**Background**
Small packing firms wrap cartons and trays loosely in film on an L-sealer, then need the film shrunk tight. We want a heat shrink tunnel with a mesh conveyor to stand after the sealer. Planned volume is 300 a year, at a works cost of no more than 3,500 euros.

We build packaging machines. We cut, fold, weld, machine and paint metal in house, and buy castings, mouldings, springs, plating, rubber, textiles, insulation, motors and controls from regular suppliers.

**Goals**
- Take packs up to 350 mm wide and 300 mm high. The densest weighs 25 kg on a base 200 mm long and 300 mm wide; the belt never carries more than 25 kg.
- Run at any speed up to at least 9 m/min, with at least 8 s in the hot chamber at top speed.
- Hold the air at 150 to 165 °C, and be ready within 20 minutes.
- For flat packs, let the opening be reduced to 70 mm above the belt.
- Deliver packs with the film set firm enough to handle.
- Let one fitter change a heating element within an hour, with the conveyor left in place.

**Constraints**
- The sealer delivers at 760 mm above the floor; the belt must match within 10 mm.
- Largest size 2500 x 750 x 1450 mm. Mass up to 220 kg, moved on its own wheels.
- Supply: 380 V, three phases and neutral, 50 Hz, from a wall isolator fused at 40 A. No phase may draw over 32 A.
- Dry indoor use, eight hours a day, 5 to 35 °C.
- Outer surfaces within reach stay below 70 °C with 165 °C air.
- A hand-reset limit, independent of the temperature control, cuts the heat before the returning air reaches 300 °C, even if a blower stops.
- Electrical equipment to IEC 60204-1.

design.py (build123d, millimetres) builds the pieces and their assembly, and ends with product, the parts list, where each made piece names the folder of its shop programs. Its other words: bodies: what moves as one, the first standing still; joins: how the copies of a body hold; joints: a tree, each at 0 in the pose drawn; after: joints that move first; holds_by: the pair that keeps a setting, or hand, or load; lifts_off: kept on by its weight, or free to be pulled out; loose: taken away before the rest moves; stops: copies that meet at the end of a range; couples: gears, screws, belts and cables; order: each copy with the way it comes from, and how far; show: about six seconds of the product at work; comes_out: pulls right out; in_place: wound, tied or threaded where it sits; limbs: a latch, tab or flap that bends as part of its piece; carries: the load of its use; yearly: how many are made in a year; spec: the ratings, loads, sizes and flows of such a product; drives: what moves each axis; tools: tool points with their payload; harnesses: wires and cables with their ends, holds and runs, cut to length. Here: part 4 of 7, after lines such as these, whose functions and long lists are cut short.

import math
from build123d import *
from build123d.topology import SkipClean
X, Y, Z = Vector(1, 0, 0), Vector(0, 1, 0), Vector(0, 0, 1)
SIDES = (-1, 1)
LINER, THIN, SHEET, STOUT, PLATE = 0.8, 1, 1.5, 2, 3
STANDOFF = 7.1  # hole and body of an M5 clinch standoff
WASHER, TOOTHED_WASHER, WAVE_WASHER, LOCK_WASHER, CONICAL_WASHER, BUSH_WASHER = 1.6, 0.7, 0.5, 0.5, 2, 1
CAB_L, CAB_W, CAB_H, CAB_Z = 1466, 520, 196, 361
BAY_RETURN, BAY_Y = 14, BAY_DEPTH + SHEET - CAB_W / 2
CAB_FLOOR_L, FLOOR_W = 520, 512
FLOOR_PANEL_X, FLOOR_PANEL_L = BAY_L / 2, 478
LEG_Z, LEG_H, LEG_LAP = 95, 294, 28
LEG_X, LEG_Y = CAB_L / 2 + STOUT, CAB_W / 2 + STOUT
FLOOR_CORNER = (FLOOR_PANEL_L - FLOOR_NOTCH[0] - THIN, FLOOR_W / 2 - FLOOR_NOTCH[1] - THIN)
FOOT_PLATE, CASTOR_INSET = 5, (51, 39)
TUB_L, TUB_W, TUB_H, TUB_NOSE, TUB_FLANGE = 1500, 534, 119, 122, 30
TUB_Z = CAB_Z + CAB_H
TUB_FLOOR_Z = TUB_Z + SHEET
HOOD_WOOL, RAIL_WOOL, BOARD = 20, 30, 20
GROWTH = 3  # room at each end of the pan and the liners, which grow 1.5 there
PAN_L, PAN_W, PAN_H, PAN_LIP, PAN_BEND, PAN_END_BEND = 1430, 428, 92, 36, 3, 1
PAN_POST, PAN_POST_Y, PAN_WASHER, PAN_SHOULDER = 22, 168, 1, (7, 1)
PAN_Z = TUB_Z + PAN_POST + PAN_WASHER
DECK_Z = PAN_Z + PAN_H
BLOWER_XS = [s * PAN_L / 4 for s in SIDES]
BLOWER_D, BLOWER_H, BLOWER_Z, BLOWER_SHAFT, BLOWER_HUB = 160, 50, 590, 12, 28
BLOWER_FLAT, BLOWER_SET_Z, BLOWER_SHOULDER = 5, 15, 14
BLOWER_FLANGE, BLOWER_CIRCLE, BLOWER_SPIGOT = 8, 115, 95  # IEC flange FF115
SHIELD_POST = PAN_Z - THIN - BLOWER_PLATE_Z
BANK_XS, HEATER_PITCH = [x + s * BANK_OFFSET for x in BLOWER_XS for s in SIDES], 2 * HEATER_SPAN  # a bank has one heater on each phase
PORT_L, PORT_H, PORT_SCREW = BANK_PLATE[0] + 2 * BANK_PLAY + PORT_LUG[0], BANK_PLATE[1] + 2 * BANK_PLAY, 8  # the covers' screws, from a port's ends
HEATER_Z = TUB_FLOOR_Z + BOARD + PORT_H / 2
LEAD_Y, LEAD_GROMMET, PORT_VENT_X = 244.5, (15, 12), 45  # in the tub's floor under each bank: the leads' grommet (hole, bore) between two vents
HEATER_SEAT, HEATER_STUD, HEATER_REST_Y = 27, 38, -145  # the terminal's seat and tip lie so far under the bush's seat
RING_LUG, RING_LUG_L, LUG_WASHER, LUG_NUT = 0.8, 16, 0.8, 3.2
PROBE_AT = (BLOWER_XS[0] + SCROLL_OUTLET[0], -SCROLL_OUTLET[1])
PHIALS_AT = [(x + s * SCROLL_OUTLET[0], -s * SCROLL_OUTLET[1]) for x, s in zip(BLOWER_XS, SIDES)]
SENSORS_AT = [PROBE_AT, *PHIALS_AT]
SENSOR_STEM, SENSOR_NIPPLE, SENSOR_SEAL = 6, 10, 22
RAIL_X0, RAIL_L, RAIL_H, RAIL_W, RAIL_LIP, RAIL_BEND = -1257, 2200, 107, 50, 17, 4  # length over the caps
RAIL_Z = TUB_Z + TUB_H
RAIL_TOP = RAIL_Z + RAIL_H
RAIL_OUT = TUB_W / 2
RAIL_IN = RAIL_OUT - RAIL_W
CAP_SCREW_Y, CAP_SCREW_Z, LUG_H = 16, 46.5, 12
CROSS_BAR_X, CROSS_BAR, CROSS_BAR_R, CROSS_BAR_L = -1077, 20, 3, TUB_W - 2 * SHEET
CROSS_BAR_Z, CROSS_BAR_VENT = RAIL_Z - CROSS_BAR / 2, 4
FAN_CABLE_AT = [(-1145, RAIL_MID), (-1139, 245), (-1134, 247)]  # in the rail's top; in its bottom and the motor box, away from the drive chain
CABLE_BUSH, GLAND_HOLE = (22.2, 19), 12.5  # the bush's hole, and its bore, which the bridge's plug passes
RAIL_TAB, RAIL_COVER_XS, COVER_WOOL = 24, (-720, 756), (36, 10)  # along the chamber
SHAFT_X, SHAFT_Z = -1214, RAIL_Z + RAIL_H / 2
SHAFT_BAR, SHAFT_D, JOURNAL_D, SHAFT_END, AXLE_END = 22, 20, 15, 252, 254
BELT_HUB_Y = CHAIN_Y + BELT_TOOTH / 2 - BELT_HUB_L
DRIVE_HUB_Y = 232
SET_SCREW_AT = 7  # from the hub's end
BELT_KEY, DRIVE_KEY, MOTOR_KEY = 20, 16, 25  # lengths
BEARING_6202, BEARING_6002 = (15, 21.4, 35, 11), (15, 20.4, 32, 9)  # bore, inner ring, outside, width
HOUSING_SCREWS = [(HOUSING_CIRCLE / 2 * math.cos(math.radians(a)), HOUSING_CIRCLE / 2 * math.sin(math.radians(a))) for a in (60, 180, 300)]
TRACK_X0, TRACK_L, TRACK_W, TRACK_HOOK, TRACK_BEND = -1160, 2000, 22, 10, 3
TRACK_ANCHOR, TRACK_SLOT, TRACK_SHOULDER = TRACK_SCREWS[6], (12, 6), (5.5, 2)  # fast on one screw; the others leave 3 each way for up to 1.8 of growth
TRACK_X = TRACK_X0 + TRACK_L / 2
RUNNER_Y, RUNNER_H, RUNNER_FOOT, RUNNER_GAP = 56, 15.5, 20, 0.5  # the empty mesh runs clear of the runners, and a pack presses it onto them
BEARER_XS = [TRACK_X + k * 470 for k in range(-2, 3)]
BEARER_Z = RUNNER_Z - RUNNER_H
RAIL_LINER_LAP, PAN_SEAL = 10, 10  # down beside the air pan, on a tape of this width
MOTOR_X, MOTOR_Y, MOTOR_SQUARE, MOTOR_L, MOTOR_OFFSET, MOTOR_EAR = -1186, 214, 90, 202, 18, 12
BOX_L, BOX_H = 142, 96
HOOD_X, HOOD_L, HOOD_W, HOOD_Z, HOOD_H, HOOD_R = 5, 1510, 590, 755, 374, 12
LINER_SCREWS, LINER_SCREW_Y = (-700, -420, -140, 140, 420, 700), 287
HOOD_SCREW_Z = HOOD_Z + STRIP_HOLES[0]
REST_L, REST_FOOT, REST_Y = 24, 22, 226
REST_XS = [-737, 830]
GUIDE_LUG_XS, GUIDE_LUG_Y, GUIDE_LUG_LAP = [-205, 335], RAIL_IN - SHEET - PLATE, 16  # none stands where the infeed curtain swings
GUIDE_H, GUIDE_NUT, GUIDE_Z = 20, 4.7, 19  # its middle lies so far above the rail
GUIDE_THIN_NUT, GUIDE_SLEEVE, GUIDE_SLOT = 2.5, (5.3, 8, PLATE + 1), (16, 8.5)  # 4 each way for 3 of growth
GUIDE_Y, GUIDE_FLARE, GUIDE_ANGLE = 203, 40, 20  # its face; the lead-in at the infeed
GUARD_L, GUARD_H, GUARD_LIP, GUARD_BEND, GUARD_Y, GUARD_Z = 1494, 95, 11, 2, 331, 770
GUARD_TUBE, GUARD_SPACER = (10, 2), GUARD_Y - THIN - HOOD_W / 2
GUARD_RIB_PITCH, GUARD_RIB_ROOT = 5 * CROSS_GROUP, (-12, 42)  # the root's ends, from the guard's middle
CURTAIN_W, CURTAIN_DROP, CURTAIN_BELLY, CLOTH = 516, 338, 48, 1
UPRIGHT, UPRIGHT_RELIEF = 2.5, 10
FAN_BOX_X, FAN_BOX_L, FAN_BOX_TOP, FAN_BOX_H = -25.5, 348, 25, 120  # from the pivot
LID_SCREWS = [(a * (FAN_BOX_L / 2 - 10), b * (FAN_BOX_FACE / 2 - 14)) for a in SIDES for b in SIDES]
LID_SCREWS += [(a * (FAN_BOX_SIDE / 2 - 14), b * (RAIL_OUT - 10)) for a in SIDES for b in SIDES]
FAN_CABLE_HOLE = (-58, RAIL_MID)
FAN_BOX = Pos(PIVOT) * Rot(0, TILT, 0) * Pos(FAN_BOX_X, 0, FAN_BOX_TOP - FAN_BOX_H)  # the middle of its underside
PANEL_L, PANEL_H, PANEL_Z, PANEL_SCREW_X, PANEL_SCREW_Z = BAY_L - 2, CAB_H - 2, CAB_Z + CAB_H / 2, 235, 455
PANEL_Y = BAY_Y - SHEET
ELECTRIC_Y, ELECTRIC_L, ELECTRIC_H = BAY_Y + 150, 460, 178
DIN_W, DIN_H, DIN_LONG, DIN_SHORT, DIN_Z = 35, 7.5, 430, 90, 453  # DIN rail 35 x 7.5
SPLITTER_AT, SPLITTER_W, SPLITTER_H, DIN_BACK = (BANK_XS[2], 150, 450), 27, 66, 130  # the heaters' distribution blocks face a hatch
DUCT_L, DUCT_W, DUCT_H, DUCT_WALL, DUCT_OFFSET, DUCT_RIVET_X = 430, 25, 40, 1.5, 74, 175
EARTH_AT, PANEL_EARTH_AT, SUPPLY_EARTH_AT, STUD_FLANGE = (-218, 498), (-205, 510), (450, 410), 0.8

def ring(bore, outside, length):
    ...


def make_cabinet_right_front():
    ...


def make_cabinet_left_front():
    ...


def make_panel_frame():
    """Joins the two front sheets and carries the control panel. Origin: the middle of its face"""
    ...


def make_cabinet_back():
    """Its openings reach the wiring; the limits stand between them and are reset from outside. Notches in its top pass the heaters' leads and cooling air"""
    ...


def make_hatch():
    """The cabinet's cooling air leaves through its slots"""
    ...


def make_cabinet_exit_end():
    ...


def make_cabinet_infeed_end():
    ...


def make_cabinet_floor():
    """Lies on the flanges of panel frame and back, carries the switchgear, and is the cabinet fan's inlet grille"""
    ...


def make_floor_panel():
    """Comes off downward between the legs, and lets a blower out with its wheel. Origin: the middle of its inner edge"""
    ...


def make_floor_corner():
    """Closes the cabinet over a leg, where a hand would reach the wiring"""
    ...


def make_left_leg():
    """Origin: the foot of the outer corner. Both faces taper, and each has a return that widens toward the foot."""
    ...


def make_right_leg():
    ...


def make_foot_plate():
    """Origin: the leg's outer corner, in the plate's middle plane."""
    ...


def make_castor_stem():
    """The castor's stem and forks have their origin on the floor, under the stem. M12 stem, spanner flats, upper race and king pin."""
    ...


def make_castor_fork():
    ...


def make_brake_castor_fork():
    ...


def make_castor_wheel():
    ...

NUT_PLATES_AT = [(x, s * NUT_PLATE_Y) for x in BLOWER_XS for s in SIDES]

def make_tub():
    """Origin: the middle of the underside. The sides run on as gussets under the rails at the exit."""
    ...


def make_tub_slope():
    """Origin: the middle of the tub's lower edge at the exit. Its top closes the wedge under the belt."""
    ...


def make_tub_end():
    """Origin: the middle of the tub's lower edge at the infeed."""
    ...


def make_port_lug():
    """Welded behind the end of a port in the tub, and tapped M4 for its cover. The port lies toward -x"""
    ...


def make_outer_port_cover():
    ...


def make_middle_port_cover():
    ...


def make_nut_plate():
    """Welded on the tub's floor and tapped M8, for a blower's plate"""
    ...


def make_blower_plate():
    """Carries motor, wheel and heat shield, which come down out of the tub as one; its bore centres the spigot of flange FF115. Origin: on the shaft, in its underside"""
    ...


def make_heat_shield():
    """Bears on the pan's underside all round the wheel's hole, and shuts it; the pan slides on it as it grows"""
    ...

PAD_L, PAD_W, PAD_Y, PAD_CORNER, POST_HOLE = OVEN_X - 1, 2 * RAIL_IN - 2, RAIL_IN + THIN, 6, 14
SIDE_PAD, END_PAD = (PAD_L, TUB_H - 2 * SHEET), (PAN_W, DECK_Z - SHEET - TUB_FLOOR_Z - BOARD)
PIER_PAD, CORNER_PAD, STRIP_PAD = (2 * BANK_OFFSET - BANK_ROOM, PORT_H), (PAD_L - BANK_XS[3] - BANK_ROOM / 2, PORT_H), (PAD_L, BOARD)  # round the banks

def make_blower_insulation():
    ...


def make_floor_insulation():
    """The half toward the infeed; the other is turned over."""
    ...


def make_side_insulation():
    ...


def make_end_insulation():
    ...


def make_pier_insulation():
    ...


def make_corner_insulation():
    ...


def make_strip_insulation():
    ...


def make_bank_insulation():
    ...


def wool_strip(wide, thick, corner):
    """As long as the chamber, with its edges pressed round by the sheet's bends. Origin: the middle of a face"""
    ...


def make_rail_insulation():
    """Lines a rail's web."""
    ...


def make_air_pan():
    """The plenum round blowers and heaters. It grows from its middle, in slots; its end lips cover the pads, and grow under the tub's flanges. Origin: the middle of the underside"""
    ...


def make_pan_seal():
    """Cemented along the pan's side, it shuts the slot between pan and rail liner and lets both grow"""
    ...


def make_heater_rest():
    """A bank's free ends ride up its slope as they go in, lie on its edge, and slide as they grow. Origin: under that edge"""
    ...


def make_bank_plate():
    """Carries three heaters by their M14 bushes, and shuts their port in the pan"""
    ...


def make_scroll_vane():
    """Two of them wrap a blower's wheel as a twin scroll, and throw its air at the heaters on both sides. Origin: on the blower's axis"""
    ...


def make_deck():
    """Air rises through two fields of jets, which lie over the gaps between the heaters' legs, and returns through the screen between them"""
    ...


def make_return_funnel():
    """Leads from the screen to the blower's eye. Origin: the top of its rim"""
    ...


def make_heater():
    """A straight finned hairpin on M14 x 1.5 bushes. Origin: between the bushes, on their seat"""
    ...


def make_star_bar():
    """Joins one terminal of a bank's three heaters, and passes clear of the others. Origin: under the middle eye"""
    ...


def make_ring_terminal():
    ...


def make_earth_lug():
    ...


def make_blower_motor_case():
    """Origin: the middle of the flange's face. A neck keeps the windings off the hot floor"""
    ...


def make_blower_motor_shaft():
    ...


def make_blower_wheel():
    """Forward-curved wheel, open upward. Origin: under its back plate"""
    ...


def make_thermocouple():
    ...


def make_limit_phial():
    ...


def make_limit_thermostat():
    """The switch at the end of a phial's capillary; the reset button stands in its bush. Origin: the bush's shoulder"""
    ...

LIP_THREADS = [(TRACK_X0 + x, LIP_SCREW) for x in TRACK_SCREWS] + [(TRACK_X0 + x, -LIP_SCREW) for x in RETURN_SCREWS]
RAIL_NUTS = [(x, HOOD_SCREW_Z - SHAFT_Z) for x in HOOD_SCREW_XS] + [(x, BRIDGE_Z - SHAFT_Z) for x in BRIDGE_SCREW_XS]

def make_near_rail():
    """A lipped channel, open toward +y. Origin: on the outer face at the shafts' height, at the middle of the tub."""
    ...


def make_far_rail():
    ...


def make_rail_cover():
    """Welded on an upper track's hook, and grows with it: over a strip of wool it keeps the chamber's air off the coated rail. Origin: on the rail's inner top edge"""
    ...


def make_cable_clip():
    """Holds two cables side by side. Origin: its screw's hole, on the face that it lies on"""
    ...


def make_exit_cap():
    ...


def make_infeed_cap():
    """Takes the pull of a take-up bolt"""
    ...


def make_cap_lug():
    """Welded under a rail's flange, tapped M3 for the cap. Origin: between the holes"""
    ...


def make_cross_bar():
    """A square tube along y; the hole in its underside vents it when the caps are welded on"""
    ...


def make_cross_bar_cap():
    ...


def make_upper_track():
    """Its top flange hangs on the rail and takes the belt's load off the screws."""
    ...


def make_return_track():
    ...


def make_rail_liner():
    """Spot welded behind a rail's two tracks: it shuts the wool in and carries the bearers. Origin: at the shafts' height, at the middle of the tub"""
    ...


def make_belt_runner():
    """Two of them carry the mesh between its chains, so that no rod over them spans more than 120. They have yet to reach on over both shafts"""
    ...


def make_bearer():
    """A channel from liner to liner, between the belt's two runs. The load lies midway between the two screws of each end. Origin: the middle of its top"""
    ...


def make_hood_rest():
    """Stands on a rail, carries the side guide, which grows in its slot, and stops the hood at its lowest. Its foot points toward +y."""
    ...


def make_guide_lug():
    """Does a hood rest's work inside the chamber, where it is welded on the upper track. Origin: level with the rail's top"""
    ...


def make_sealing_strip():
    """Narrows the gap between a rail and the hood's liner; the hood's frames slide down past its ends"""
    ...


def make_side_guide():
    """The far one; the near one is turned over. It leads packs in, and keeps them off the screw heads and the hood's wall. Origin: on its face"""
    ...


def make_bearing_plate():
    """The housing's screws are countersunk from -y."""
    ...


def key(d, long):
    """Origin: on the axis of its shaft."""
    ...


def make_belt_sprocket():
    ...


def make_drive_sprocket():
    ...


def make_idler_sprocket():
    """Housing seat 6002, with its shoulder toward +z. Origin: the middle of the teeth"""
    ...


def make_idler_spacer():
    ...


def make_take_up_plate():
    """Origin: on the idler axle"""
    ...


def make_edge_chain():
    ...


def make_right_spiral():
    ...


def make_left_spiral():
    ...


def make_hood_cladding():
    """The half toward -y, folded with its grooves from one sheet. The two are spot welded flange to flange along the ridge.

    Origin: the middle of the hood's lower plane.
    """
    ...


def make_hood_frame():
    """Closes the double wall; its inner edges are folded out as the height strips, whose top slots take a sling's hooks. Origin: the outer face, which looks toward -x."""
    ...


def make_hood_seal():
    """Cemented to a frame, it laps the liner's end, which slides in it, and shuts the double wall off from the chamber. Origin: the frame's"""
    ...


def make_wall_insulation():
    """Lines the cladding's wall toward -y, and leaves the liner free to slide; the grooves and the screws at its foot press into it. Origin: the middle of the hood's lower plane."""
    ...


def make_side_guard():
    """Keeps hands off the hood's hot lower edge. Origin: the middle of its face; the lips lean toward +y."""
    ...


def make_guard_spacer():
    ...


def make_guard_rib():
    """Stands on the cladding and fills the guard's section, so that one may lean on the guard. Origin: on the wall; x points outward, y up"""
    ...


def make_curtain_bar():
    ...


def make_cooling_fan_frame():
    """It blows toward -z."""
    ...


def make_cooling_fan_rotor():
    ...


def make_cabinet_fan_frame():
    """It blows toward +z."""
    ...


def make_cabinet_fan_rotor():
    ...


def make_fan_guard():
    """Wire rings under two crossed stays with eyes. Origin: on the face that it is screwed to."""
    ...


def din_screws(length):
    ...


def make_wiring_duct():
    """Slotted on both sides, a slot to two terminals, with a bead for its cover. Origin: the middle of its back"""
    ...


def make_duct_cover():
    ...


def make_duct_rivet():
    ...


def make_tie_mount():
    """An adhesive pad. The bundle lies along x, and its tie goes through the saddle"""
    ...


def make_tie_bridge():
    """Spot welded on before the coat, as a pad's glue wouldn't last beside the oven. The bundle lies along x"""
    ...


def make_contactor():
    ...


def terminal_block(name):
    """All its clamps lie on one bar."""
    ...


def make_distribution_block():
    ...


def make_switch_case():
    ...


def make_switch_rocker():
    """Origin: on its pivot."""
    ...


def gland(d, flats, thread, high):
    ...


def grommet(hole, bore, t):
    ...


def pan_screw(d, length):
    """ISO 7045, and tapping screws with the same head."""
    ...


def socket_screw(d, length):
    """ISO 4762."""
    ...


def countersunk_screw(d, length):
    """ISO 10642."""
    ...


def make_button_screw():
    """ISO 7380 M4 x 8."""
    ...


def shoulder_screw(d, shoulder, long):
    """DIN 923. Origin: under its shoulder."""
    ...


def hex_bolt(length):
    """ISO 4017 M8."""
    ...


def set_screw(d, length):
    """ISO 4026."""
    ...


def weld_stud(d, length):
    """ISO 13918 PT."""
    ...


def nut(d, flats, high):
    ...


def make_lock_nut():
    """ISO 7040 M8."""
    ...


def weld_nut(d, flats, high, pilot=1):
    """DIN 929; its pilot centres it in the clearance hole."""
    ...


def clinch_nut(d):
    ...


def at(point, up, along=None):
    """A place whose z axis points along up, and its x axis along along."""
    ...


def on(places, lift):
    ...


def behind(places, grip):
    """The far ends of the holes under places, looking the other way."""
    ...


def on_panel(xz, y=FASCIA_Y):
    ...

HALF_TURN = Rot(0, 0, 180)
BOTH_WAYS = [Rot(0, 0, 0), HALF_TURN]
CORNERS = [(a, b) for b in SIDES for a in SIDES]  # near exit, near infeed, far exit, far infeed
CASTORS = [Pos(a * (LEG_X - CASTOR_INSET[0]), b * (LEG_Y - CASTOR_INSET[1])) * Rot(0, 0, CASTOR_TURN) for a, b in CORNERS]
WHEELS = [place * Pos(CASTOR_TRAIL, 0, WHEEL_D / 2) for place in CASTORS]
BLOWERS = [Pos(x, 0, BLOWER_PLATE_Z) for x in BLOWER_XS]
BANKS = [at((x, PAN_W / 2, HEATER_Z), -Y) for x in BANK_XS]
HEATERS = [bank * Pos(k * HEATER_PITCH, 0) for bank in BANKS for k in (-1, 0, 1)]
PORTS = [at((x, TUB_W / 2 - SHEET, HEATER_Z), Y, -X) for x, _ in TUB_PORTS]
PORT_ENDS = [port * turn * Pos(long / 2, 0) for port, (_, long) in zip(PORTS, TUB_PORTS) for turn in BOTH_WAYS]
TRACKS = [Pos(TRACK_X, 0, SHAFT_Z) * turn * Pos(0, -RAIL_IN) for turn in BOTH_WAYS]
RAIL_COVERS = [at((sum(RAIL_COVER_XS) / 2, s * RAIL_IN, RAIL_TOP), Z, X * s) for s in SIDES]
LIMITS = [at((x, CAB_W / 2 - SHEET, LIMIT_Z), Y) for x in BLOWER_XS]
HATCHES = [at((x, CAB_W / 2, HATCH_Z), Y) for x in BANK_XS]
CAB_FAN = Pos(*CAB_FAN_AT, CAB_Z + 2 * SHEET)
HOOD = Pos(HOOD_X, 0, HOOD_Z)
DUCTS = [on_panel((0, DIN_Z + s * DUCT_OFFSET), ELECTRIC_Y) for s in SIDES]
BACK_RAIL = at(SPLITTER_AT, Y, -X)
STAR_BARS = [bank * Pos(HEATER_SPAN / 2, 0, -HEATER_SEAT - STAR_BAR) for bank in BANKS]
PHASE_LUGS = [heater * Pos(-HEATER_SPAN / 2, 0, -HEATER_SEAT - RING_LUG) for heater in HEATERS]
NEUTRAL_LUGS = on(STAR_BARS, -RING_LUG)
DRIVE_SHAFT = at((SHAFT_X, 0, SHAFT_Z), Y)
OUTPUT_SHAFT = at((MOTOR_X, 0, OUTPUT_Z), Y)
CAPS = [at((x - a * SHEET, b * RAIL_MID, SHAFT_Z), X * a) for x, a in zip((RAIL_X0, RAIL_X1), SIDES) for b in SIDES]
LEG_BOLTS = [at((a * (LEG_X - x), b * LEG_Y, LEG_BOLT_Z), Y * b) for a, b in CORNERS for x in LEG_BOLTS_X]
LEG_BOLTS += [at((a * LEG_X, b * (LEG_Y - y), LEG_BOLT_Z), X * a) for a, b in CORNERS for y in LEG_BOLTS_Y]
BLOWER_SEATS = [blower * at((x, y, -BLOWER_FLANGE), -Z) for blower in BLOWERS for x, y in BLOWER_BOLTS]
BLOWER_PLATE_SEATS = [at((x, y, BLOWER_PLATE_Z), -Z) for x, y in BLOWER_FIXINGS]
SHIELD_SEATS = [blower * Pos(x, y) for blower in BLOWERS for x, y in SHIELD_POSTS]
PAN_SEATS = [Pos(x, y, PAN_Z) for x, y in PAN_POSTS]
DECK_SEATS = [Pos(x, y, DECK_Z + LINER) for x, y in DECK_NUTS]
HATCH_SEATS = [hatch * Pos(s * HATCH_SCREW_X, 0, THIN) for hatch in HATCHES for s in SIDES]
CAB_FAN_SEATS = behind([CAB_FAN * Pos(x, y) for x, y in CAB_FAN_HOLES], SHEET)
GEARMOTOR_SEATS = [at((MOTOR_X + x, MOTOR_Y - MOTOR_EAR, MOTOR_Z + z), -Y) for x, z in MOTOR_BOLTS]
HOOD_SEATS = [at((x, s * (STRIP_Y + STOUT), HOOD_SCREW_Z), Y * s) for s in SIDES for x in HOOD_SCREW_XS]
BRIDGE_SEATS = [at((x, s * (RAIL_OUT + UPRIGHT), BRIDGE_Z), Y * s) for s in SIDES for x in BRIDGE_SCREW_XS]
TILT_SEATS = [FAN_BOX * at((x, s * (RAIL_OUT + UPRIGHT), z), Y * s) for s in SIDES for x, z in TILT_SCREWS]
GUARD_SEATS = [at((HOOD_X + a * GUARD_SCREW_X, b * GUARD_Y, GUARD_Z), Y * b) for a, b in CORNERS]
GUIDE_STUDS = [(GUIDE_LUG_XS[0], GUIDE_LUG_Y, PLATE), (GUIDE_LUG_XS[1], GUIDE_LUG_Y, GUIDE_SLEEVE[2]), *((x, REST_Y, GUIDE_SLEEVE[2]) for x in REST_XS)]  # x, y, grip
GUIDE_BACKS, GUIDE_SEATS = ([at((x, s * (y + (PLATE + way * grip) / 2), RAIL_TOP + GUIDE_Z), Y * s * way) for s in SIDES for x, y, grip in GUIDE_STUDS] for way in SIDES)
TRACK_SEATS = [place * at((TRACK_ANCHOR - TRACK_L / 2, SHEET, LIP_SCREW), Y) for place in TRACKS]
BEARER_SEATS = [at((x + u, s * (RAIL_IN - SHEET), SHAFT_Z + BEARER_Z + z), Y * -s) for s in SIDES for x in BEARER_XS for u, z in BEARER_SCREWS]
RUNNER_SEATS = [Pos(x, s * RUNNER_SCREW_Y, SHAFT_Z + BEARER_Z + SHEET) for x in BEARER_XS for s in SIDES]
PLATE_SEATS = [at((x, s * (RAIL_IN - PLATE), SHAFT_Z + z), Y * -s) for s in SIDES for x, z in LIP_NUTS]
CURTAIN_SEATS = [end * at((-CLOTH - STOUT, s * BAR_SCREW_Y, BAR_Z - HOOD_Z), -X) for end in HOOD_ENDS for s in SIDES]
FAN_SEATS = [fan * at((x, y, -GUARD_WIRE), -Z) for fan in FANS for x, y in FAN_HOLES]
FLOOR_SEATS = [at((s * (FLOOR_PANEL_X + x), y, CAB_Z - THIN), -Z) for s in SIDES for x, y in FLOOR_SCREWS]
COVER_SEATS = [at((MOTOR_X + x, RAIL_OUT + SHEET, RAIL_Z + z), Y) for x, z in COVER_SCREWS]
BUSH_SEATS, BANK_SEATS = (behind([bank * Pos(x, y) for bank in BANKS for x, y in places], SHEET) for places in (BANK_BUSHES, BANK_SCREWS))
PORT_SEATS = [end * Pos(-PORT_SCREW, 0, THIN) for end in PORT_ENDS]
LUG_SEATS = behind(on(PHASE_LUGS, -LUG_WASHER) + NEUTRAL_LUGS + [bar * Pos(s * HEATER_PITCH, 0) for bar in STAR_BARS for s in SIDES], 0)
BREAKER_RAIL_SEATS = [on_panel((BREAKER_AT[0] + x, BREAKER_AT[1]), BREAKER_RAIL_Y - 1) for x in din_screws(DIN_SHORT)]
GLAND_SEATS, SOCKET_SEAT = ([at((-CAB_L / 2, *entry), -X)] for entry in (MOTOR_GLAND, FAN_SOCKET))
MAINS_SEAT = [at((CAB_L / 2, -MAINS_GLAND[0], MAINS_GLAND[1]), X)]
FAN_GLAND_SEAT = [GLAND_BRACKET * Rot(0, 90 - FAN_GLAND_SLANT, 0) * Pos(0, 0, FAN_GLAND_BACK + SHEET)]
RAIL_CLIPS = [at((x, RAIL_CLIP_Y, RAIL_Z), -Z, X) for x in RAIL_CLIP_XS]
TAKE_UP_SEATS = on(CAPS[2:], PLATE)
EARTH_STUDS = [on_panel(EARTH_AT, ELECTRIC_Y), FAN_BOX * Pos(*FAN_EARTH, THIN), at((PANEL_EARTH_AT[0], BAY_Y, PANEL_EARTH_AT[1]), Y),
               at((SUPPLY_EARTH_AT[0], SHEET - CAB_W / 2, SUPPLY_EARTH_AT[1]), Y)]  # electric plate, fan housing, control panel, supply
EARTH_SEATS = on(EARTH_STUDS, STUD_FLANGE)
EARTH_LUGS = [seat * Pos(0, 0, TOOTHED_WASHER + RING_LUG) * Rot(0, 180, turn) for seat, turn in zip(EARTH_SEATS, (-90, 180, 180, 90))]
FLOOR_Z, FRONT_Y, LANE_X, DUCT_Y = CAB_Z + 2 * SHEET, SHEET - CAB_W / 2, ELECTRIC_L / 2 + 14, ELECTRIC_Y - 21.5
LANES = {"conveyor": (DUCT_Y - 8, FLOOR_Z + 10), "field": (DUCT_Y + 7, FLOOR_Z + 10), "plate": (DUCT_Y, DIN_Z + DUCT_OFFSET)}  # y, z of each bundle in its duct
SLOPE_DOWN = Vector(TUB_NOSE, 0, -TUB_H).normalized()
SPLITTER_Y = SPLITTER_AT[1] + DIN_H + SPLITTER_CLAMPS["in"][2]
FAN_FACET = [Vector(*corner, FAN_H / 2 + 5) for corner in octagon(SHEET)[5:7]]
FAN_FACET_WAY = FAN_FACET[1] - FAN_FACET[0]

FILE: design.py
TIE_POINTS = {
    "Cabinet left front-1": {f"front {k}": at((x, FRONT_Y, 420), Y) for k, x in enumerate((-630, -480, -330), 1)},
    "Cabinet right front-1": {**{f"cord {k}": at((x, FRONT_Y, 520), Y, -X) for k, x in enumerate((490, 350), 1)}, "earth": at((350, FRONT_Y, SUPPLY_EARTH_AT[1]), Y)},
    "Cabinet back-1": {f"riser {k}": at((s * 430, -FRONT_Y, 460), -Y, Z) for k, s in enumerate(SIDES, 1)},
    "Cabinet exit end-1": {f"end {k}": at((SHEET - CAB_L / 2, y, 490), X, -Y) for k, y in enumerate((10, -130), 1)},
    "Tub slope-1": {f"slope {k}": at(Vector(-TUB_L / 2, y, TUB_Z) - SLOPE_DOWN * 120, SLOPE_DOWN.cross(-Y), SLOPE_DOWN) for k, y in enumerate((228, 208), 1)},
    "Cabinet floor-1": {**{f"duct {k}": at((s * (LANE_X - 3), LANES[lane][0], FLOOR_Z), Z, X * -s) for k, (s, lane) in enumerate(((-1, "field"), (1, "field"), (-1, "conveyor")), 1)},
                        **{f"feeder {k}": at((LANE_X, y, FLOOR_Z), Z, Y) for k, y in enumerate((-40, 120), 1)},
                        **{f"side {k}": at((-LANE_X, y, FLOOR_Z), Z, Y) for k, y in enumerate((-20, 150), 1)},
                        **{f"back {k}": at((x, 225, FLOOR_Z), Z, X) for k, x in enumerate((-170, 30, 230), 1)},
                        "probe 1": at((-170, -165, FLOOR_Z), Z, X)},
    "Tub-1": {**{f"leads {k}": at((x, SPLITTER_Y, TUB_Z), -Z, X) for k, x in enumerate((-490, -350, -210, -40, 40, 260, 375, 490), 1)},
              **{f"capillary {k}": at((s * 510, y, TUB_Z), -Z, -Y) for k, (s, y) in enumerate(((1, 120), (1, -40), (-1, 150)), 1)}},
    "Fan housing back-1": {f"housing {k}": FAN_BOX * at(FAN_FACET[1] - FAN_FACET_WAY * share, FAN_FACET_WAY.cross(Z), FAN_FACET_WAY) for k, share in enumerate((0.25, 0.75), 1)},
}
TIE_BRIDGES = {name: place for places in TIE_POINTS.values() for name, place in places.items()}
TIE_MOUNTS = {name: at((x, BAY_Y, z), Y) for name, (x, z) in {"loom": (-100, 512), "knob": (-20, 515), "probe 2": (-84, 400)}.items()}  # on the control panel
SEATS = {
    "Leg bolt": on(LEG_BOLTS, WASHER),
    "Leg washer": LEG_BOLTS,
    "Leg weld nut": behind(LEG_BOLTS, STOUT + SHEET),
    "Castor weld nut": on(CASTORS, LEG_Z + FOOT_PLATE),
    "Floor screw": on(FLOOR_SEATS, LOCK_WASHER),
    "Floor lock washer": FLOOR_SEATS,
    "Floor corner": [Pos(a * (FLOOR_PANEL_X + FLOOR_PANEL_L - FLOOR_CORNER[0] / 2), b * (FLOOR_W - FLOOR_CORNER[1]) / 2, CAB_Z - THIN) for a, b in CORNERS],
    "Cross bar cap": [at((CROSS_BAR_X, s * CROSS_BAR_L / 2, CROSS_BAR_Z), Y * s) for s in SIDES],
    "Hatch": HATCHES,
    "Hatch screw": on(HATCH_SEATS, LOCK_WASHER),
    "Hatch lock washer": HATCH_SEATS,
    "Cabinet fan screw": on(CAB_FAN_SEATS, LOCK_WASHER),
    "Cabinet fan lock washer": CAB_FAN_SEATS,
    "Nut plate": [Pos(x, y, TUB_FLOOR_Z) for x, y in NUT_PLATES_AT],
    "Sensor weld nut": [Pos(x, y, TUB_FLOOR_Z) for x, y in SENSORS_AT],
    "Limit nut": on(LIMITS, SHEET),
    "Floor insulation": [at((0, 0, TUB_FLOOR_Z + BOARD * (s < 0)), Z * s, X * s) for s in SIDES],
    "Side insulation": [at((s * PAD_L / 2, -PAD_Y, TUB_Z + TUB_H / 2), -Y) for s in SIDES],
    "Pier insulation": [at((x, PAD_Y, HEATER_Z), Y) for x in BLOWER_XS],
    "Corner insulation": [at((s * (PAD_L - CORNER_PAD[0] / 2), PAD_Y, HEATER_Z), Y) for s in SIDES],
    "Strip insulation": [at((s * PAD_L / 2, y, HEATER_Z + way * (PORT_H + BOARD) / 2), Y) for y, way in ((PAD_W / 2, -1), (PAD_Y, 1)) for s in SIDES],
    "End insulation": [at((s * (PAN_L / 2 + GROWTH), 0, TUB_FLOOR_Z + BOARD + END_PAD[1] / 2), X * s) for s in SIDES],
    "Pan seal": [at((0, s * PAN_W / 2, DECK_Z - PAN_BEND - THIN - PAN_SEAL / 2), Y * s) for s in SIDES],
    "Sensor seal": [Pos(x, y, TUB_Z + SENSOR_NIPPLE) for x, y in SENSORS_AT],
    "Pan standoff": on(PAN_SEATS, -PAN_WASHER - PAN_POST),
    "Pan washer": on(PAN_SEATS, -PAN_WASHER),
    "Pan screw": on(PAN_SEATS[:2], LINER),
    "Pan shoulder screw": PAN_SEATS[2:],
    "Deck screw": on(DECK_SEATS, LOCK_WASHER),
    "Deck lock washer": DECK_SEATS,
    "Deck weld nut": behind(DECK_SEATS, 2 * LINER),
    "Blower bolt": on(BLOWER_SEATS, CONICAL_WASHER),
    "Blower washer": BLOWER_SEATS,
    "Blower weld nut": behind(BLOWER_SEATS, BLOWER_FLANGE + PLATE),
    "Blower plate bolt": on(BLOWER_PLATE_SEATS, CONICAL_WASHER),
    "Blower plate washer": BLOWER_PLATE_SEATS,
    "Shield standoff": SHIELD_SEATS,
    "Shield screw": on(SHIELD_SEATS, SHIELD_POST + THIN),
    "Wheel set screw": [at((x + BLOWER_FLAT + 8, 0, BLOWER_Z + BLOWER_SET_Z), X) for x in BLOWER_XS],
    "Heater nut": on(BUSH_SEATS, BUSH_WASHER),
    "Heater lock washer": BUSH_SEATS,
    "Heater rest": [Pos(x, HEATER_REST_Y, PAN_Z + LINER) for x in BANK_XS],
    "Bank screw": on(BANK_SEATS, LOCK_WASHER),
    "Bank lock washer": BANK_SEATS,
    "Bank weld nut": behind(BANK_SEATS, SHEET + LINER),
    "Port lug": on(PORT_ENDS, -PLATE),
    "Port screw": on(PORT_SEATS, LOCK_WASHER),
    "Port lock washer": PORT_SEATS,
    "Grommet": [Pos(x, LEAD_Y, TUB_Z) for x in BANK_XS],
    "Star bar": STAR_BARS,
    "Terminal washer": on(PHASE_LUGS, -LUG_WASHER),
    "Ring terminal": PHASE_LUGS + NEUTRAL_LUGS,
    "Terminal nut": LUG_SEATS,
    "Terminal lock nut": on(LUG_SEATS, LUG_NUT),
    "Scroll vane": [Pos(x, 0, PAN_Z + LINER) * turn for x in BLOWER_XS for turn in BOTH_WAYS],
    "Cap screw": [cap * Pos(a * CAP_SCREW_Y, b * CAP_SCREW_Z) for cap in on(CAPS[:2], SHEET) + TAKE_UP_SEATS for a, b in CORNERS],
    "Track screw": on(TRACK_SEATS, LOCK_WASHER),
    "Track lock washer": TRACK_SEATS,
    "Track shoulder screw": [place * at((x - TRACK_X, 0, z), Y) for place in TRACKS for x, z in LIP_THREADS if x != TRACK_X0 + TRACK_ANCHOR],
    "Bearer screw": on(BEARER_SEATS, LOCK_WASHER),
    "Bearer lock washer": BEARER_SEATS,
    "Bearer clinch nut": behind(BEARER_SEATS, SHEET + THIN),
    "Runner screw": on(RUNNER_SEATS, LOCK_WASHER),
    "Runner lock washer": RUNNER_SEATS,
    "Runner clinch nut": behind(RUNNER_SEATS, 2 * SHEET),
    "Plate screw": on(PLATE_SEATS, LOCK_WASHER),
    "Plate lock washer": PLATE_SEATS,
    "Plate clinch nut": behind(PLATE_SEATS, PLATE + STOUT),
    "Housing screw": [at((SHAFT_X + x, s * (RAIL_IN - PLATE), SHAFT_Z + z), Y * -s) for s in SIDES for x, z in HOUSING_SCREWS],
    "Belt set screw": [at((SHAFT_X + SHAFT_D / 2 + 2.5 + 5, s * (BELT_HUB_Y + SET_SCREW_AT), SHAFT_Z), X) for s in SIDES],
    "Drive set screw": [shaft * at((JOURNAL_D / 2 + 2 + 5, 0, DRIVE_HUB_Y + SET_SCREW_AT), X) for shaft in (DRIVE_SHAFT, OUTPUT_SHAFT)],
    "Gearmotor screw": on(GEARMOTOR_SEATS, WASHER),
    "Gearmotor washer": GEARMOTOR_SEATS + behind(GEARMOTOR_SEATS, MOTOR_EAR + STOUT),
    "Gearmotor nut": behind(GEARMOTOR_SEATS, MOTOR_EAR + STOUT + WASHER),
    "Cover screw": on(COVER_SEATS, LOCK_WASHER),
    "Cover lock washer": COVER_SEATS,
    "Cover clinch nut": behind(COVER_SEATS, SHEET + STOUT),
    "Take-up bolt": on(TAKE_UP_SEATS, WASHER),
    "Take-up washer": TAKE_UP_SEATS,
    "Take-up lock nut": behind(TAKE_UP_SEATS, PLATE),
    "Guide stud": [at((x, s * (GUIDE_Y + PLATE), RAIL_TOP + GUIDE_Z), Y * s) for s in SIDES for x, _, _ in GUIDE_STUDS],
    "Guide setting nut": behind(on(GUIDE_BACKS, PAN_WASHER + GUIDE_THIN_NUT), 0),
    "Guide washer": behind(on(GUIDE_BACKS, PAN_WASHER), 0) + GUIDE_SEATS,
    "Guide sleeve": on(GUIDE_SEATS[1:4] + GUIDE_SEATS[5:], -GUIDE_SLEEVE[2]),
    "Guide nut": on(GUIDE_SEATS, PAN_WASHER),
    "Rail clinch nut": [at((x, s * (RAIL_OUT - STOUT), SHAFT_Z + z), Y * -s) for s in SIDES for x, z in RAIL_NUTS],
    "Hood screw": on(HOOD_SEATS, WASHER),
    "Hood washer": HOOD_SEATS,
    "Liner screw": [HOOD * at((x, s * LINER_SCREW_Y, -LINER), -Z) for s in SIDES for x in LINER_SCREWS],
    "Guard screw": GUARD_SEATS,
    "Guard spacer": on(GUARD_SEATS, -THIN - GUARD_SPACER),
    "Guard rib": [at((HOOD_X + k * GUARD_RIB_PITCH, s * HOOD_W / 2, GUARD_Z), X * s, Y * s) for s in SIDES for k in (-1, 0, 1)],
    "Guard clinch nut": behind(GUARD_SEATS, 2 * THIN + GUARD_SPACER),
    "Curtain screw": on(CURTAIN_SEATS, LOCK_WASHER),
    "Curtain lock washer": CURTAIN_SEATS,
    "Curtain clinch nut": behind(CURTAIN_SEATS, CLOTH + 2 * STOUT),
    "Bridge screw": on(BRIDGE_SEATS, WASHER),
    "Bridge washer": BRIDGE_SEATS,
    "Tilt screw": on(TILT_SEATS, WASHER + WAVE_WASHER),
    "Tilt spring washer": on(TILT_SEATS, WASHER),
    "Tilt washer": TILT_SEATS,
    "Tilt clinch nut": behind(TILT_SEATS, UPRIGHT + SHEET),
    "Fan screw": on(FAN_SEATS, LOCK_WASHER),
    "Fan lock washer": FAN_SEATS,
    "Lid screw": [FAN_BOX * Pos(x, y, FAN_BOX_H + THIN) for x, y in LID_SCREWS],
    "Panel screw": [on_panel((s * PANEL_SCREW_X, PANEL_SCREW_Z), PANEL_Y) for s in SIDES],
    "DIN rail screw": [on_panel((x, DIN_Z), ELECTRIC_Y - 1) for x in din_screws(DIN_LONG)],
    "Back rail screw": [BACK_RAIL * Pos(x, 0, 1) for x in din_screws(DIN_BACK)],
    "Distribution block": [BACK_RAIL * Pos((k - 1.5) * SPLITTER_W, 0, DIN_H) for k in range(4)],  # L1, L2, L3, N
    "Breaker rail screw": on(BREAKER_RAIL_SEATS, LOCK_WASHER),
    "Breaker rail lock washer": BREAKER_RAIL_SEATS,
    "Breaker rail clinch nut": behind(BREAKER_RAIL_SEATS, 1 + PLATE),
    "Duct rivet": [duct * Pos(s * DUCT_RIVET_X, 0, DUCT_WALL) for duct in DUCTS for s in SIDES],
    "Tie bridge": list(TIE_BRIDGES.values()),
    "Tie mount": list(TIE_MOUNTS.values()),
    "Cable clip": RAIL_CLIPS,
    "Clip screw": on(RAIL_CLIPS, 1.5),
    "Earth stud": EARTH_STUDS[:2] + EARTH_STUDS[3:],
    "Earth washer": EARTH_SEATS,
    "Earth nut": behind(EARTH_LUGS, 0),
    "Cable gland": GLAND_SEATS,
    "Cable gland nut": behind(GLAND_SEATS, SHEET),
    "Bridge socket": SOCKET_SEAT,
    "Bridge socket nut": behind(SOCKET_SEAT, SHEET),
    "Mains gland": MAINS_SEAT,
    "Mains gland nut": behind(MAINS_SEAT, SHEET),
    "Cable bush": [at((*xy, z - way * STOUT), Z * way) for xy, z, way in zip(FAN_CABLE_AT, (RAIL_TOP, RAIL_Z, RAIL_Z - BOX_H), (1, -1, -1))],
    "Fan housing bush": [FAN_BOX * at((*FAN_CABLE_HOLE, THIN), -Z)],
    "Fan cable gland": FAN_GLAND_SEAT,
    "Fan gland nut": behind(FAN_GLAND_SEAT, SHEET),
}


if __name__ == "__main__":
    left_leg, right_leg, foot_plate, floor_panel = make_left_leg(), make_right_leg(), make_foot_plate(), make_floor_panel()
    floor_corner, cross_bar_cap, earth_lug, lock_nut_m8 = make_floor_corner(), make_cross_bar_cap(), make_earth_lug(), make_lock_nut()
    castor_stem, castor_fork, brake_fork, castor_wheel = make_castor_stem(), make_castor_fork(), make_brake_castor_fork(), make_castor_wheel()
    side_pad, end_pad, pier_pad, corner_pad, strip_pad = make_side_insulation(), make_end_insulation(), make_pier_insulation(), make_corner_insulation(), make_strip_insulation()
    rail_wool, cover_wool, wall_wool, hood_seal, pan_seal = make_rail_insulation(), wool_strip(*COVER_WOOL, THIN), make_wall_insulation(), make_hood_seal(), make_pan_seal()
    bank_plate, bank_pad, heater_rest, lead_grommet = make_bank_plate(), make_bank_insulation(), make_heater_rest(), grommet(*LEAD_GROMMET, SHEET)
    port_lug, outer_port_cover, button_screw, rail_cover = make_port_lug(), make_outer_port_cover(), make_button_screw(), make_rail_cover()
    sensor_seal, shield_standoff = ring(SENSOR_STEM, SENSOR_SEAL, PAN_Z - TUB_Z - SENSOR_NIPPLE), ring(5, STANDOFF, SHIELD_POST)
    guide_lug, guide_stud, guide_sleeve, thin_nut_m5 = make_guide_lug(), weld_stud(5, 30), ring(*GUIDE_SLEEVE), nut(5, 8, GUIDE_THIN_NUT)
    blower_plate, heat_shield, blower_pad, hatch = make_blower_plate(), make_heat_shield(), make_blower_insulation(), make_hatch()
    limit_thermostat, limit_phial, contactor, distribution_block = make_limit_thermostat(), make_limit_phial(), make_contactor(), make_distribution_block()

    floor_pad, rail_liner, belt_runner, bearer = make_floor_insulation(), make_rail_liner(), make_belt_runner(), make_bearer()
    shoulder_m4, shoulder_m5, wide_washer_m5 = shoulder_screw(4, *TRACK_SHOULDER), shoulder_screw(5, *PAN_SHOULDER), ring(5.3, 15, PAN_WASHER)
    nut_plate, deck, funnel, heater = make_nut_plate(), make_deck(), make_return_funnel(), make_heater()
    blower_case, blower_shaft, blower_wheel = make_blower_motor_case(), make_blower_motor_shaft(), make_blower_wheel()
    exit_cap, infeed_cap, cap_lug, upper_track, return_track = make_exit_cap(), make_infeed_cap(), make_cap_lug(), make_upper_track(), make_return_track()
    hood_rest, side_guide, bearing_plate = make_hood_rest(), make_side_guide(), make_bearing_plate()
    belt_sprocket, drive_sprocket, idler_sprocket = make_belt_sprocket(), make_drive_sprocket(), make_idler_sprocket()
    idler_spacer, take_up_plate, belt_key = make_idler_spacer(), make_take_up_plate(), key(SHAFT_D, BELT_KEY)
    edge_chain, right_spiral, left_spiral = make_edge_chain(), make_right_spiral(), make_left_spiral()
    hood_cladding, hood_frame, side_guard, guard_spacer = make_hood_cladding(), make_hood_frame(), make_side_guard(), make_guard_spacer()
    curtain_bar, sealing_strip = make_curtain_bar(), make_sealing_strip()
    fan_frame, fan_rotor, fan_guard = make_cooling_fan_frame(), make_cooling_fan_rotor(), make_fan_guard()
    switch_case, switch_rocker = make_switch_case(), make_switch_rocker()
    drive_inner, idler_inner = (ring(bore, inner, wide) for bore, inner, _, wide in (BEARING_6202, BEARING_6002))
    drive_outer, idler_outer = (ring(inner + 0.1, outer, wide) for _, inner, outer, wide in (BEARING_6202, BEARING_6002))
    tapping_screw, screw_m3x6, screw_m4x8 = pan_screw(4.2, 9.5), pan_screw(3, 6), pan_screw(4, 8)
    screw_m5x12, screw_m5x40, screw_m6x12, screw_m8x30 = pan_screw(5, 12), pan_screw(5, 40), socket_screw(6, 12), socket_screw(8, 30)
    bolt_m8x16, bolt_m8x20, bolt_m8x80, housing_screw = hex_bolt(16), hex_bolt(20), hex_bolt(80), countersunk_screw(3, 10)
    set_m4, set_m5, set_m6 = set_screw(4, 5), set_screw(5, 5), set_screw(6, 8)
    nut_m5, thin_nut_m10, thin_nut_m12, thin_nut_m14 = nut(5, 8, GUIDE_NUT), nut(10, 16, 5), nut(12, 18, 6), nut(14, 21, 7)
    weld_nut_m8, weld_nut_m12, clinch_m5, clinch_m6, standoff = weld_nut(8, 14, 6.5), weld_nut(12, 19, 10), clinch_nut(5), clinch_nut(6), ring(5, STANDOFF, PAN_POST)
    washer_m8, wide_washer_m6, small_gland, cable_bush = ring(8.4, 16, WASHER), ring(6.4, 18, WASHER), gland(12, 15, 8, 22), grommet(*CABLE_BUSH, STOUT)
    scroll_vane, star_bar, ring_terminal, nut_m4 = make_scroll_vane(), make_star_bar(), make_ring_terminal(), nut(4, 7, LUG_NUT)
    wiring_duct, duct_cover, duct_rivet, tie_mount = make_wiring_duct(), make_duct_cover(), make_duct_rivet(), make_tie_mount()
    tie_bridge, limit_terminal = make_tie_bridge(), terminal_block("limits out")
    cable_clip, washer_m4, wave_washer_m6 = make_cable_clip(), ring(4.3, 9, LUG_WASHER), ring(6.4, 12, WAVE_WASHER)
    earth_stud, toothed_washer_m6, nut_m6, lock_washer_m4 = weld_stud(6, 12), ring(6.4, 11, TOOTHED_WASHER), nut(6, 10, 5.2), ring(4.3, 8, LOCK_WASHER)
    guard_rib, screw_m4x10, thin_nut_m4, clinch_m4 = make_guard_rib(), pan_screw(4, 10), nut(4, 7, 2), clinch_nut(4)
    conical_washer_m8, lock_washer_m14, weld_nut_m4 = ring(8.4, 18, CONICAL_WASHER), ring(15, 24, BUSH_WASHER), weld_nut(4, 9, 3.5, 0.65)

    assembly = Compound(children=[
        Pos(0, 0, TUB_Z) * make_tub(),  # Tub-1
        Pos(-TUB_L / 2, 0, TUB_Z) * make_tub_slope(),  # Tub slope-1
        Pos(TUB_L / 2, 0, TUB_Z) * make_tub_end(),  # Tub end-1
        Pos(0, -CAB_W / 2, CAB_Z) * make_cabinet_left_front(),  # Cabinet left front-1
        Pos(0, -CAB_W / 2, CAB_Z) * make_cabinet_right_front(),  # Cabinet right front-1
        Pos(0, BAY_Y, PANEL_Z) * make_panel_frame(),  # Panel frame-1
        Pos(0, CAB_W / 2, CAB_Z) * HALF_TURN * make_cabinet_back(),  # Cabinet back-1
        Pos(-CAB_L / 2, 0, CAB_Z) * make_cabinet_exit_end(),  # Cabinet exit end-1
        Pos(CAB_L / 2, 0, CAB_Z) * HALF_TURN * make_cabinet_infeed_end(),  # Cabinet infeed end-1
        Pos(0, 0, CAB_Z + SHEET) * make_cabinet_floor(),  # Cabinet floor-1
        *[place * floor_corner for place in SEATS["Floor corner"]],  # Floor corner
        *[turn * Pos(FLOOR_PANEL_X, 0, CAB_Z - THIN) * floor_panel for turn in BOTH_WAYS],  # Floor panel
        *[place * tapping_screw for place in SEATS["Floor screw"]],  # Floor screw
        *[place * lock_washer_m4 for place in SEATS["Floor lock washer"]],  # Floor lock washer
        *[place * hatch for place in SEATS["Hatch"]],  # Hatch
        *[place * tapping_screw for place in SEATS["Hatch screw"]],  # Hatch screw
        *[place * lock_washer_m4 for place in SEATS["Hatch lock washer"]],  # Hatch lock washer
        CAB_FAN * make_cabinet_fan_frame(),  # Cabinet fan frame-1
        CAB_FAN * make_cabinet_fan_rotor(),  # Cabinet fan rotor-1
        *[place * screw_m4x8 for place in SEATS["Cabinet fan screw"]],  # Cabinet fan screw
        *[place * lock_washer_m4 for place in SEATS["Cabinet fan lock washer"]],  # Cabinet fan lock washer
        *[turn * Pos(-LEG_X, -LEG_Y, LEG_Z) * left_leg for turn in BOTH_WAYS],  # Left leg
        *[turn * Pos(-LEG_X, LEG_Y, LEG_Z) * right_leg for turn in BOTH_WAYS],  # Right leg
        *[at((a * LEG_X, b * LEG_Y, LEG_Z + FOOT_PLATE / 2), Z * a * b, X * -a) * foot_plate for a, b in CORNERS],  # Foot plate
        *[place * bolt_m8x16 for place in SEATS["Leg bolt"]],  # Leg bolt
        *[place * washer_m8 for place in SEATS["Leg washer"]],  # Leg washer
        *[place * weld_nut_m8 for place in SEATS["Leg weld nut"]],  # Leg weld nut
        *[place * weld_nut_m12 for place in SEATS["Castor weld nut"]],  # Castor weld nut
        *[place * castor_stem for place in CASTORS[:2]],  # Castor stem
        *[place * castor_fork for place in CASTORS[:2]],  # Castor fork
        *[place * castor_wheel for place in WHEELS[:2]],  # Castor wheel
        *[place * castor_stem for place in CASTORS[2:]],  # Brake castor stem
        *[place * brake_fork for place in CASTORS[2:]],  # Brake castor fork
        *[place * castor_wheel for place in WHEELS[2:]],  # Brake castor wheel

        *[place * nut_plate for place in SEATS["Nut plate"]],  # Nut plate
        *[place * standoff for place in SEATS["Pan standoff"]],  # Pan standoff
        *[place * wide_washer_m5 for place in SEATS["Pan washer"]],  # Pan washer
        *[place * weld_nut_m8 for place in SEATS["Sensor weld nut"]],  # Sensor weld nut
        *[place * floor_pad for place in SEATS["Floor insulation"]],  # Floor insulation
        *[place * side_pad for place in SEATS["Side insulation"]],  # Side insulation
        *[place * strip_pad for place in SEATS["Strip insulation"]],  # Strip insulation
        *[place * pier_pad for place in SEATS["Pier insulation"]],  # Pier insulation
        *[place * corner_pad for place in SEATS["Corner insulation"]],  # Corner insulation
        *[place * end_pad for place in SEATS["End insulation"]],  # End insulation
        *[place * sensor_seal for place in SEATS["Sensor seal"]],  # Sensor seal
        Pos(0, 0, PAN_Z) * make_air_pan(),  # Air pan-1
        *[place * pan_seal for place in SEATS["Pan seal"]],  # Pan seal
        *[place * screw_m5x12 for place in SEATS["Pan screw"]],  # Pan screw
        *[place * shoulder_m5 for place in SEATS["Pan shoulder screw"]],  # Pan shoulder screw
        *[place * heater_rest for place in SEATS["Heater rest"]],  # Heater rest
        *[place * scroll_vane for place in SEATS["Scroll vane"]],  # Scroll vane
        *[place * bank_plate for place in on(BANKS, -SHEET)],  # Bank plate
        *[place * bank_pad for place in on(BANKS, -SHEET - BOARD)],  # Bank insulation
        *[place * screw_m4x8 for place in SEATS["Bank screw"]],  # Bank screw
        *[place * lock_washer_m4 for place in SEATS["Bank lock washer"]],  # Bank lock washer
        *[place * weld_nut_m4 for place in SEATS["Bank weld nut"]],  # Bank weld nut
        *[place * heater for place in HEATERS],  # Heater
        *[place * thin_nut_m14 for place in SEATS["Heater nut"]],  # Heater nut
        *[place * lock_washer_m14 for place in SEATS["Heater lock washer"]],  # Heater lock washer
        *[place * star_bar for place in SEATS["Star bar"]],  # Star bar
        *[place * washer_m4 for place in SEATS["Terminal washer"]],  # Terminal washer
        *[place * ring_terminal for place in SEATS["Ring terminal"]],  # Ring terminal
        *[place * nut_m4 for place in SEATS["Terminal nut"]],  # Terminal nut
        *[place * thin_nut_m4 for place in SEATS["Terminal lock nut"]],  # Terminal lock nut
        *[place * lead_grommet for place in SEATS["Grommet"]],  # Grommet
        *[place * port_lug for place in SEATS["Port lug"]],  # Port lug
        *[place * outer_port_cover for place in PORTS[:2]],  # Outer port cover
        PORTS[2] * make_middle_port_cover(),  # Middle port cover-1
        *[place * button_screw for place in SEATS["Port screw"]],  # Port screw
        *[place * lock_washer_m4 for place in SEATS["Port lock washer"]],  # Port lock washer
        *[place * blower_plate for place in BLOWERS],  # Blower plate
        *[place * weld_nut_m8 for place in SEATS["Blower weld nut"]],  # Blower weld nut
        *[place * bolt_m8x16 for place in SEATS["Blower plate bolt"]],  # Blower plate bolt
        *[place * conical_washer_m8 for place in SEATS["Blower plate washer"]],  # Blower plate washer
        *[place * shield_standoff for place in SEATS["Shield standoff"]],  # Shield standoff
        *[place * screw_m5x12 for place in SEATS["Shield screw"]],  # Shield screw
        *[place * blower_pad for place in on(BLOWERS, PLATE)],  # Blower insulation
        *[place * heat_shield for place in on(BLOWERS, SHIELD_POST)],  # Heat shield
        *[place * blower_case for place in BLOWERS],  # Blower motor case
        *[place * blower_shaft for place in BLOWERS],  # Blower motor shaft
        *[place * bolt_m8x20 for place in SEATS["Blower bolt"]],  # Blower bolt
        *[place * conical_washer_m8 for place in SEATS["Blower washer"]],  # Blower washer
        *[Pos(x, 0, BLOWER_Z) * blower_wheel for x in BLOWER_XS],  # Blower wheel
        *[place * set_m6 for place in SEATS["Wheel set screw"]],  # Wheel set screw
        *[Pos(x, 0, DECK_Z) * deck for x in BLOWER_XS],  # Deck
        *[Pos(x, 0, DECK_Z) * funnel for x in BLOWER_XS],  # Return funnel
        *[place * screw_m4x8 for place in SEATS["Deck screw"]],  # Deck screw
        *[place * lock_washer_m4 for place in SEATS["Deck lock washer"]],  # Deck lock washer
        *[place * weld_nut_m4 for place in SEATS["Deck weld nut"]],  # Deck weld nut
        Pos(*PROBE_AT, TUB_Z) * make_thermocouple(),  # Thermocouple-1
        *[Pos(x, y, TUB_Z) * limit_phial for x, y in PHIALS_AT],  # Limit phial
        *[place * limit_thermostat for place in LIMITS],  # Limit thermostat
        *[place * thin_nut_m10 for place in SEATS["Limit nut"]],  # Limit nut

        Pos(0, -RAIL_OUT, SHAFT_Z) * make_near_rail(),  # Near rail-1
        Pos(0, RAIL_OUT, SHAFT_Z) * make_far_rail(),  # Far rail-1
        *[place * clinch_m6 for place in SEATS["Rail clinch nut"]],  # Rail clinch nut
        Pos(CROSS_BAR_X, 0, CROSS_BAR_Z) * make_cross_bar(),  # Cross bar-1
        *[place * cross_bar_cap for place in SEATS["Cross bar cap"]],  # Cross bar cap
        *[cap * turn * Pos(0, CAP_SCREW_Z, -PLATE) * cap_lug for cap in CAPS for turn in BOTH_WAYS],  # Cap lug
        *[place * exit_cap for place in CAPS[:2]],  # Exit cap
        *[place * infeed_cap for place in CAPS[2:]],  # Infeed cap
        *[place * screw_m3x6 for place in SEATS["Cap screw"]],  # Cap screw
        *[place * upper_track for place in TRACKS],  # Upper track
        *[place * return_track for place in TRACKS],  # Return track
        *[place * screw_m4x8 for place in SEATS["Track screw"]],  # Track screw
        *[place * lock_washer_m4 for place in SEATS["Track lock washer"]],  # Track lock washer
        *[place * shoulder_m4 for place in SEATS["Track shoulder screw"]],  # Track shoulder screw
        *[place * rail_cover for place in RAIL_COVERS],  # Rail cover
        *[place * Pos(0, RAIL_W - LINER - COVER_WOOL[0] / 2) * cover_wool for place in RAIL_COVERS],  # Cover insulation
        *[Pos(0, s * (RAIL_IN + THIN / 2), SHAFT_Z) * rail_liner for s in SIDES],  # Rail liner
        *[at((0, s * (RAIL_OUT - STOUT - RAIL_WOOL), SHAFT_Z), Y * s) * rail_wool for s in SIDES],  # Rail insulation
        *[Pos(x, 0, SHAFT_Z + BEARER_Z) * bearer for x in BEARER_XS],  # Bearer
        *[Pos(TRACK_X, 0, SHAFT_Z) * turn * Pos(0, RUNNER_Y) * belt_runner for turn in BOTH_WAYS],  # Belt runner
        *[place * screw_m4x8 for place in SEATS["Bearer screw"]],  # Bearer screw
        *[place * lock_washer_m4 for place in SEATS["Bearer lock washer"]],  # Bearer lock washer
        *[place * clinch_m4 for place in SEATS["Bearer clinch nut"]],  # Bearer clinch nut
        *[place * screw_m4x8 for place in SEATS["Runner screw"]],  # Runner screw
        *[place * lock_washer_m4 for place in SEATS["Runner lock washer"]],  # Runner lock washer
        *[place * clinch_m4 for place in SEATS["Runner clinch nut"]],  # Runner clinch nut
        *[at((x, s * REST_Y, RAIL_TOP), Z, X * s) * hood_rest for s in SIDES for x in REST_XS],  # Hood rest
        *[at((x, s * GUIDE_LUG_Y, RAIL_TOP), Z, X * s) * guide_lug for s in SIDES for x in GUIDE_LUG_XS],  # Guide lug
        *[at((HOOD_X, s * RAIL_OUT, HOOD_SCREW_Z), Y * s) * sealing_strip for s in SIDES],  # Sealing strip
        *[at((0, s * GUIDE_Y, RAIL_TOP + GUIDE_Z), Z * s, X) * side_guide for s in SIDES],  # Side guide
        *[place * guide_stud for place in SEATS["Guide stud"]],  # Guide stud
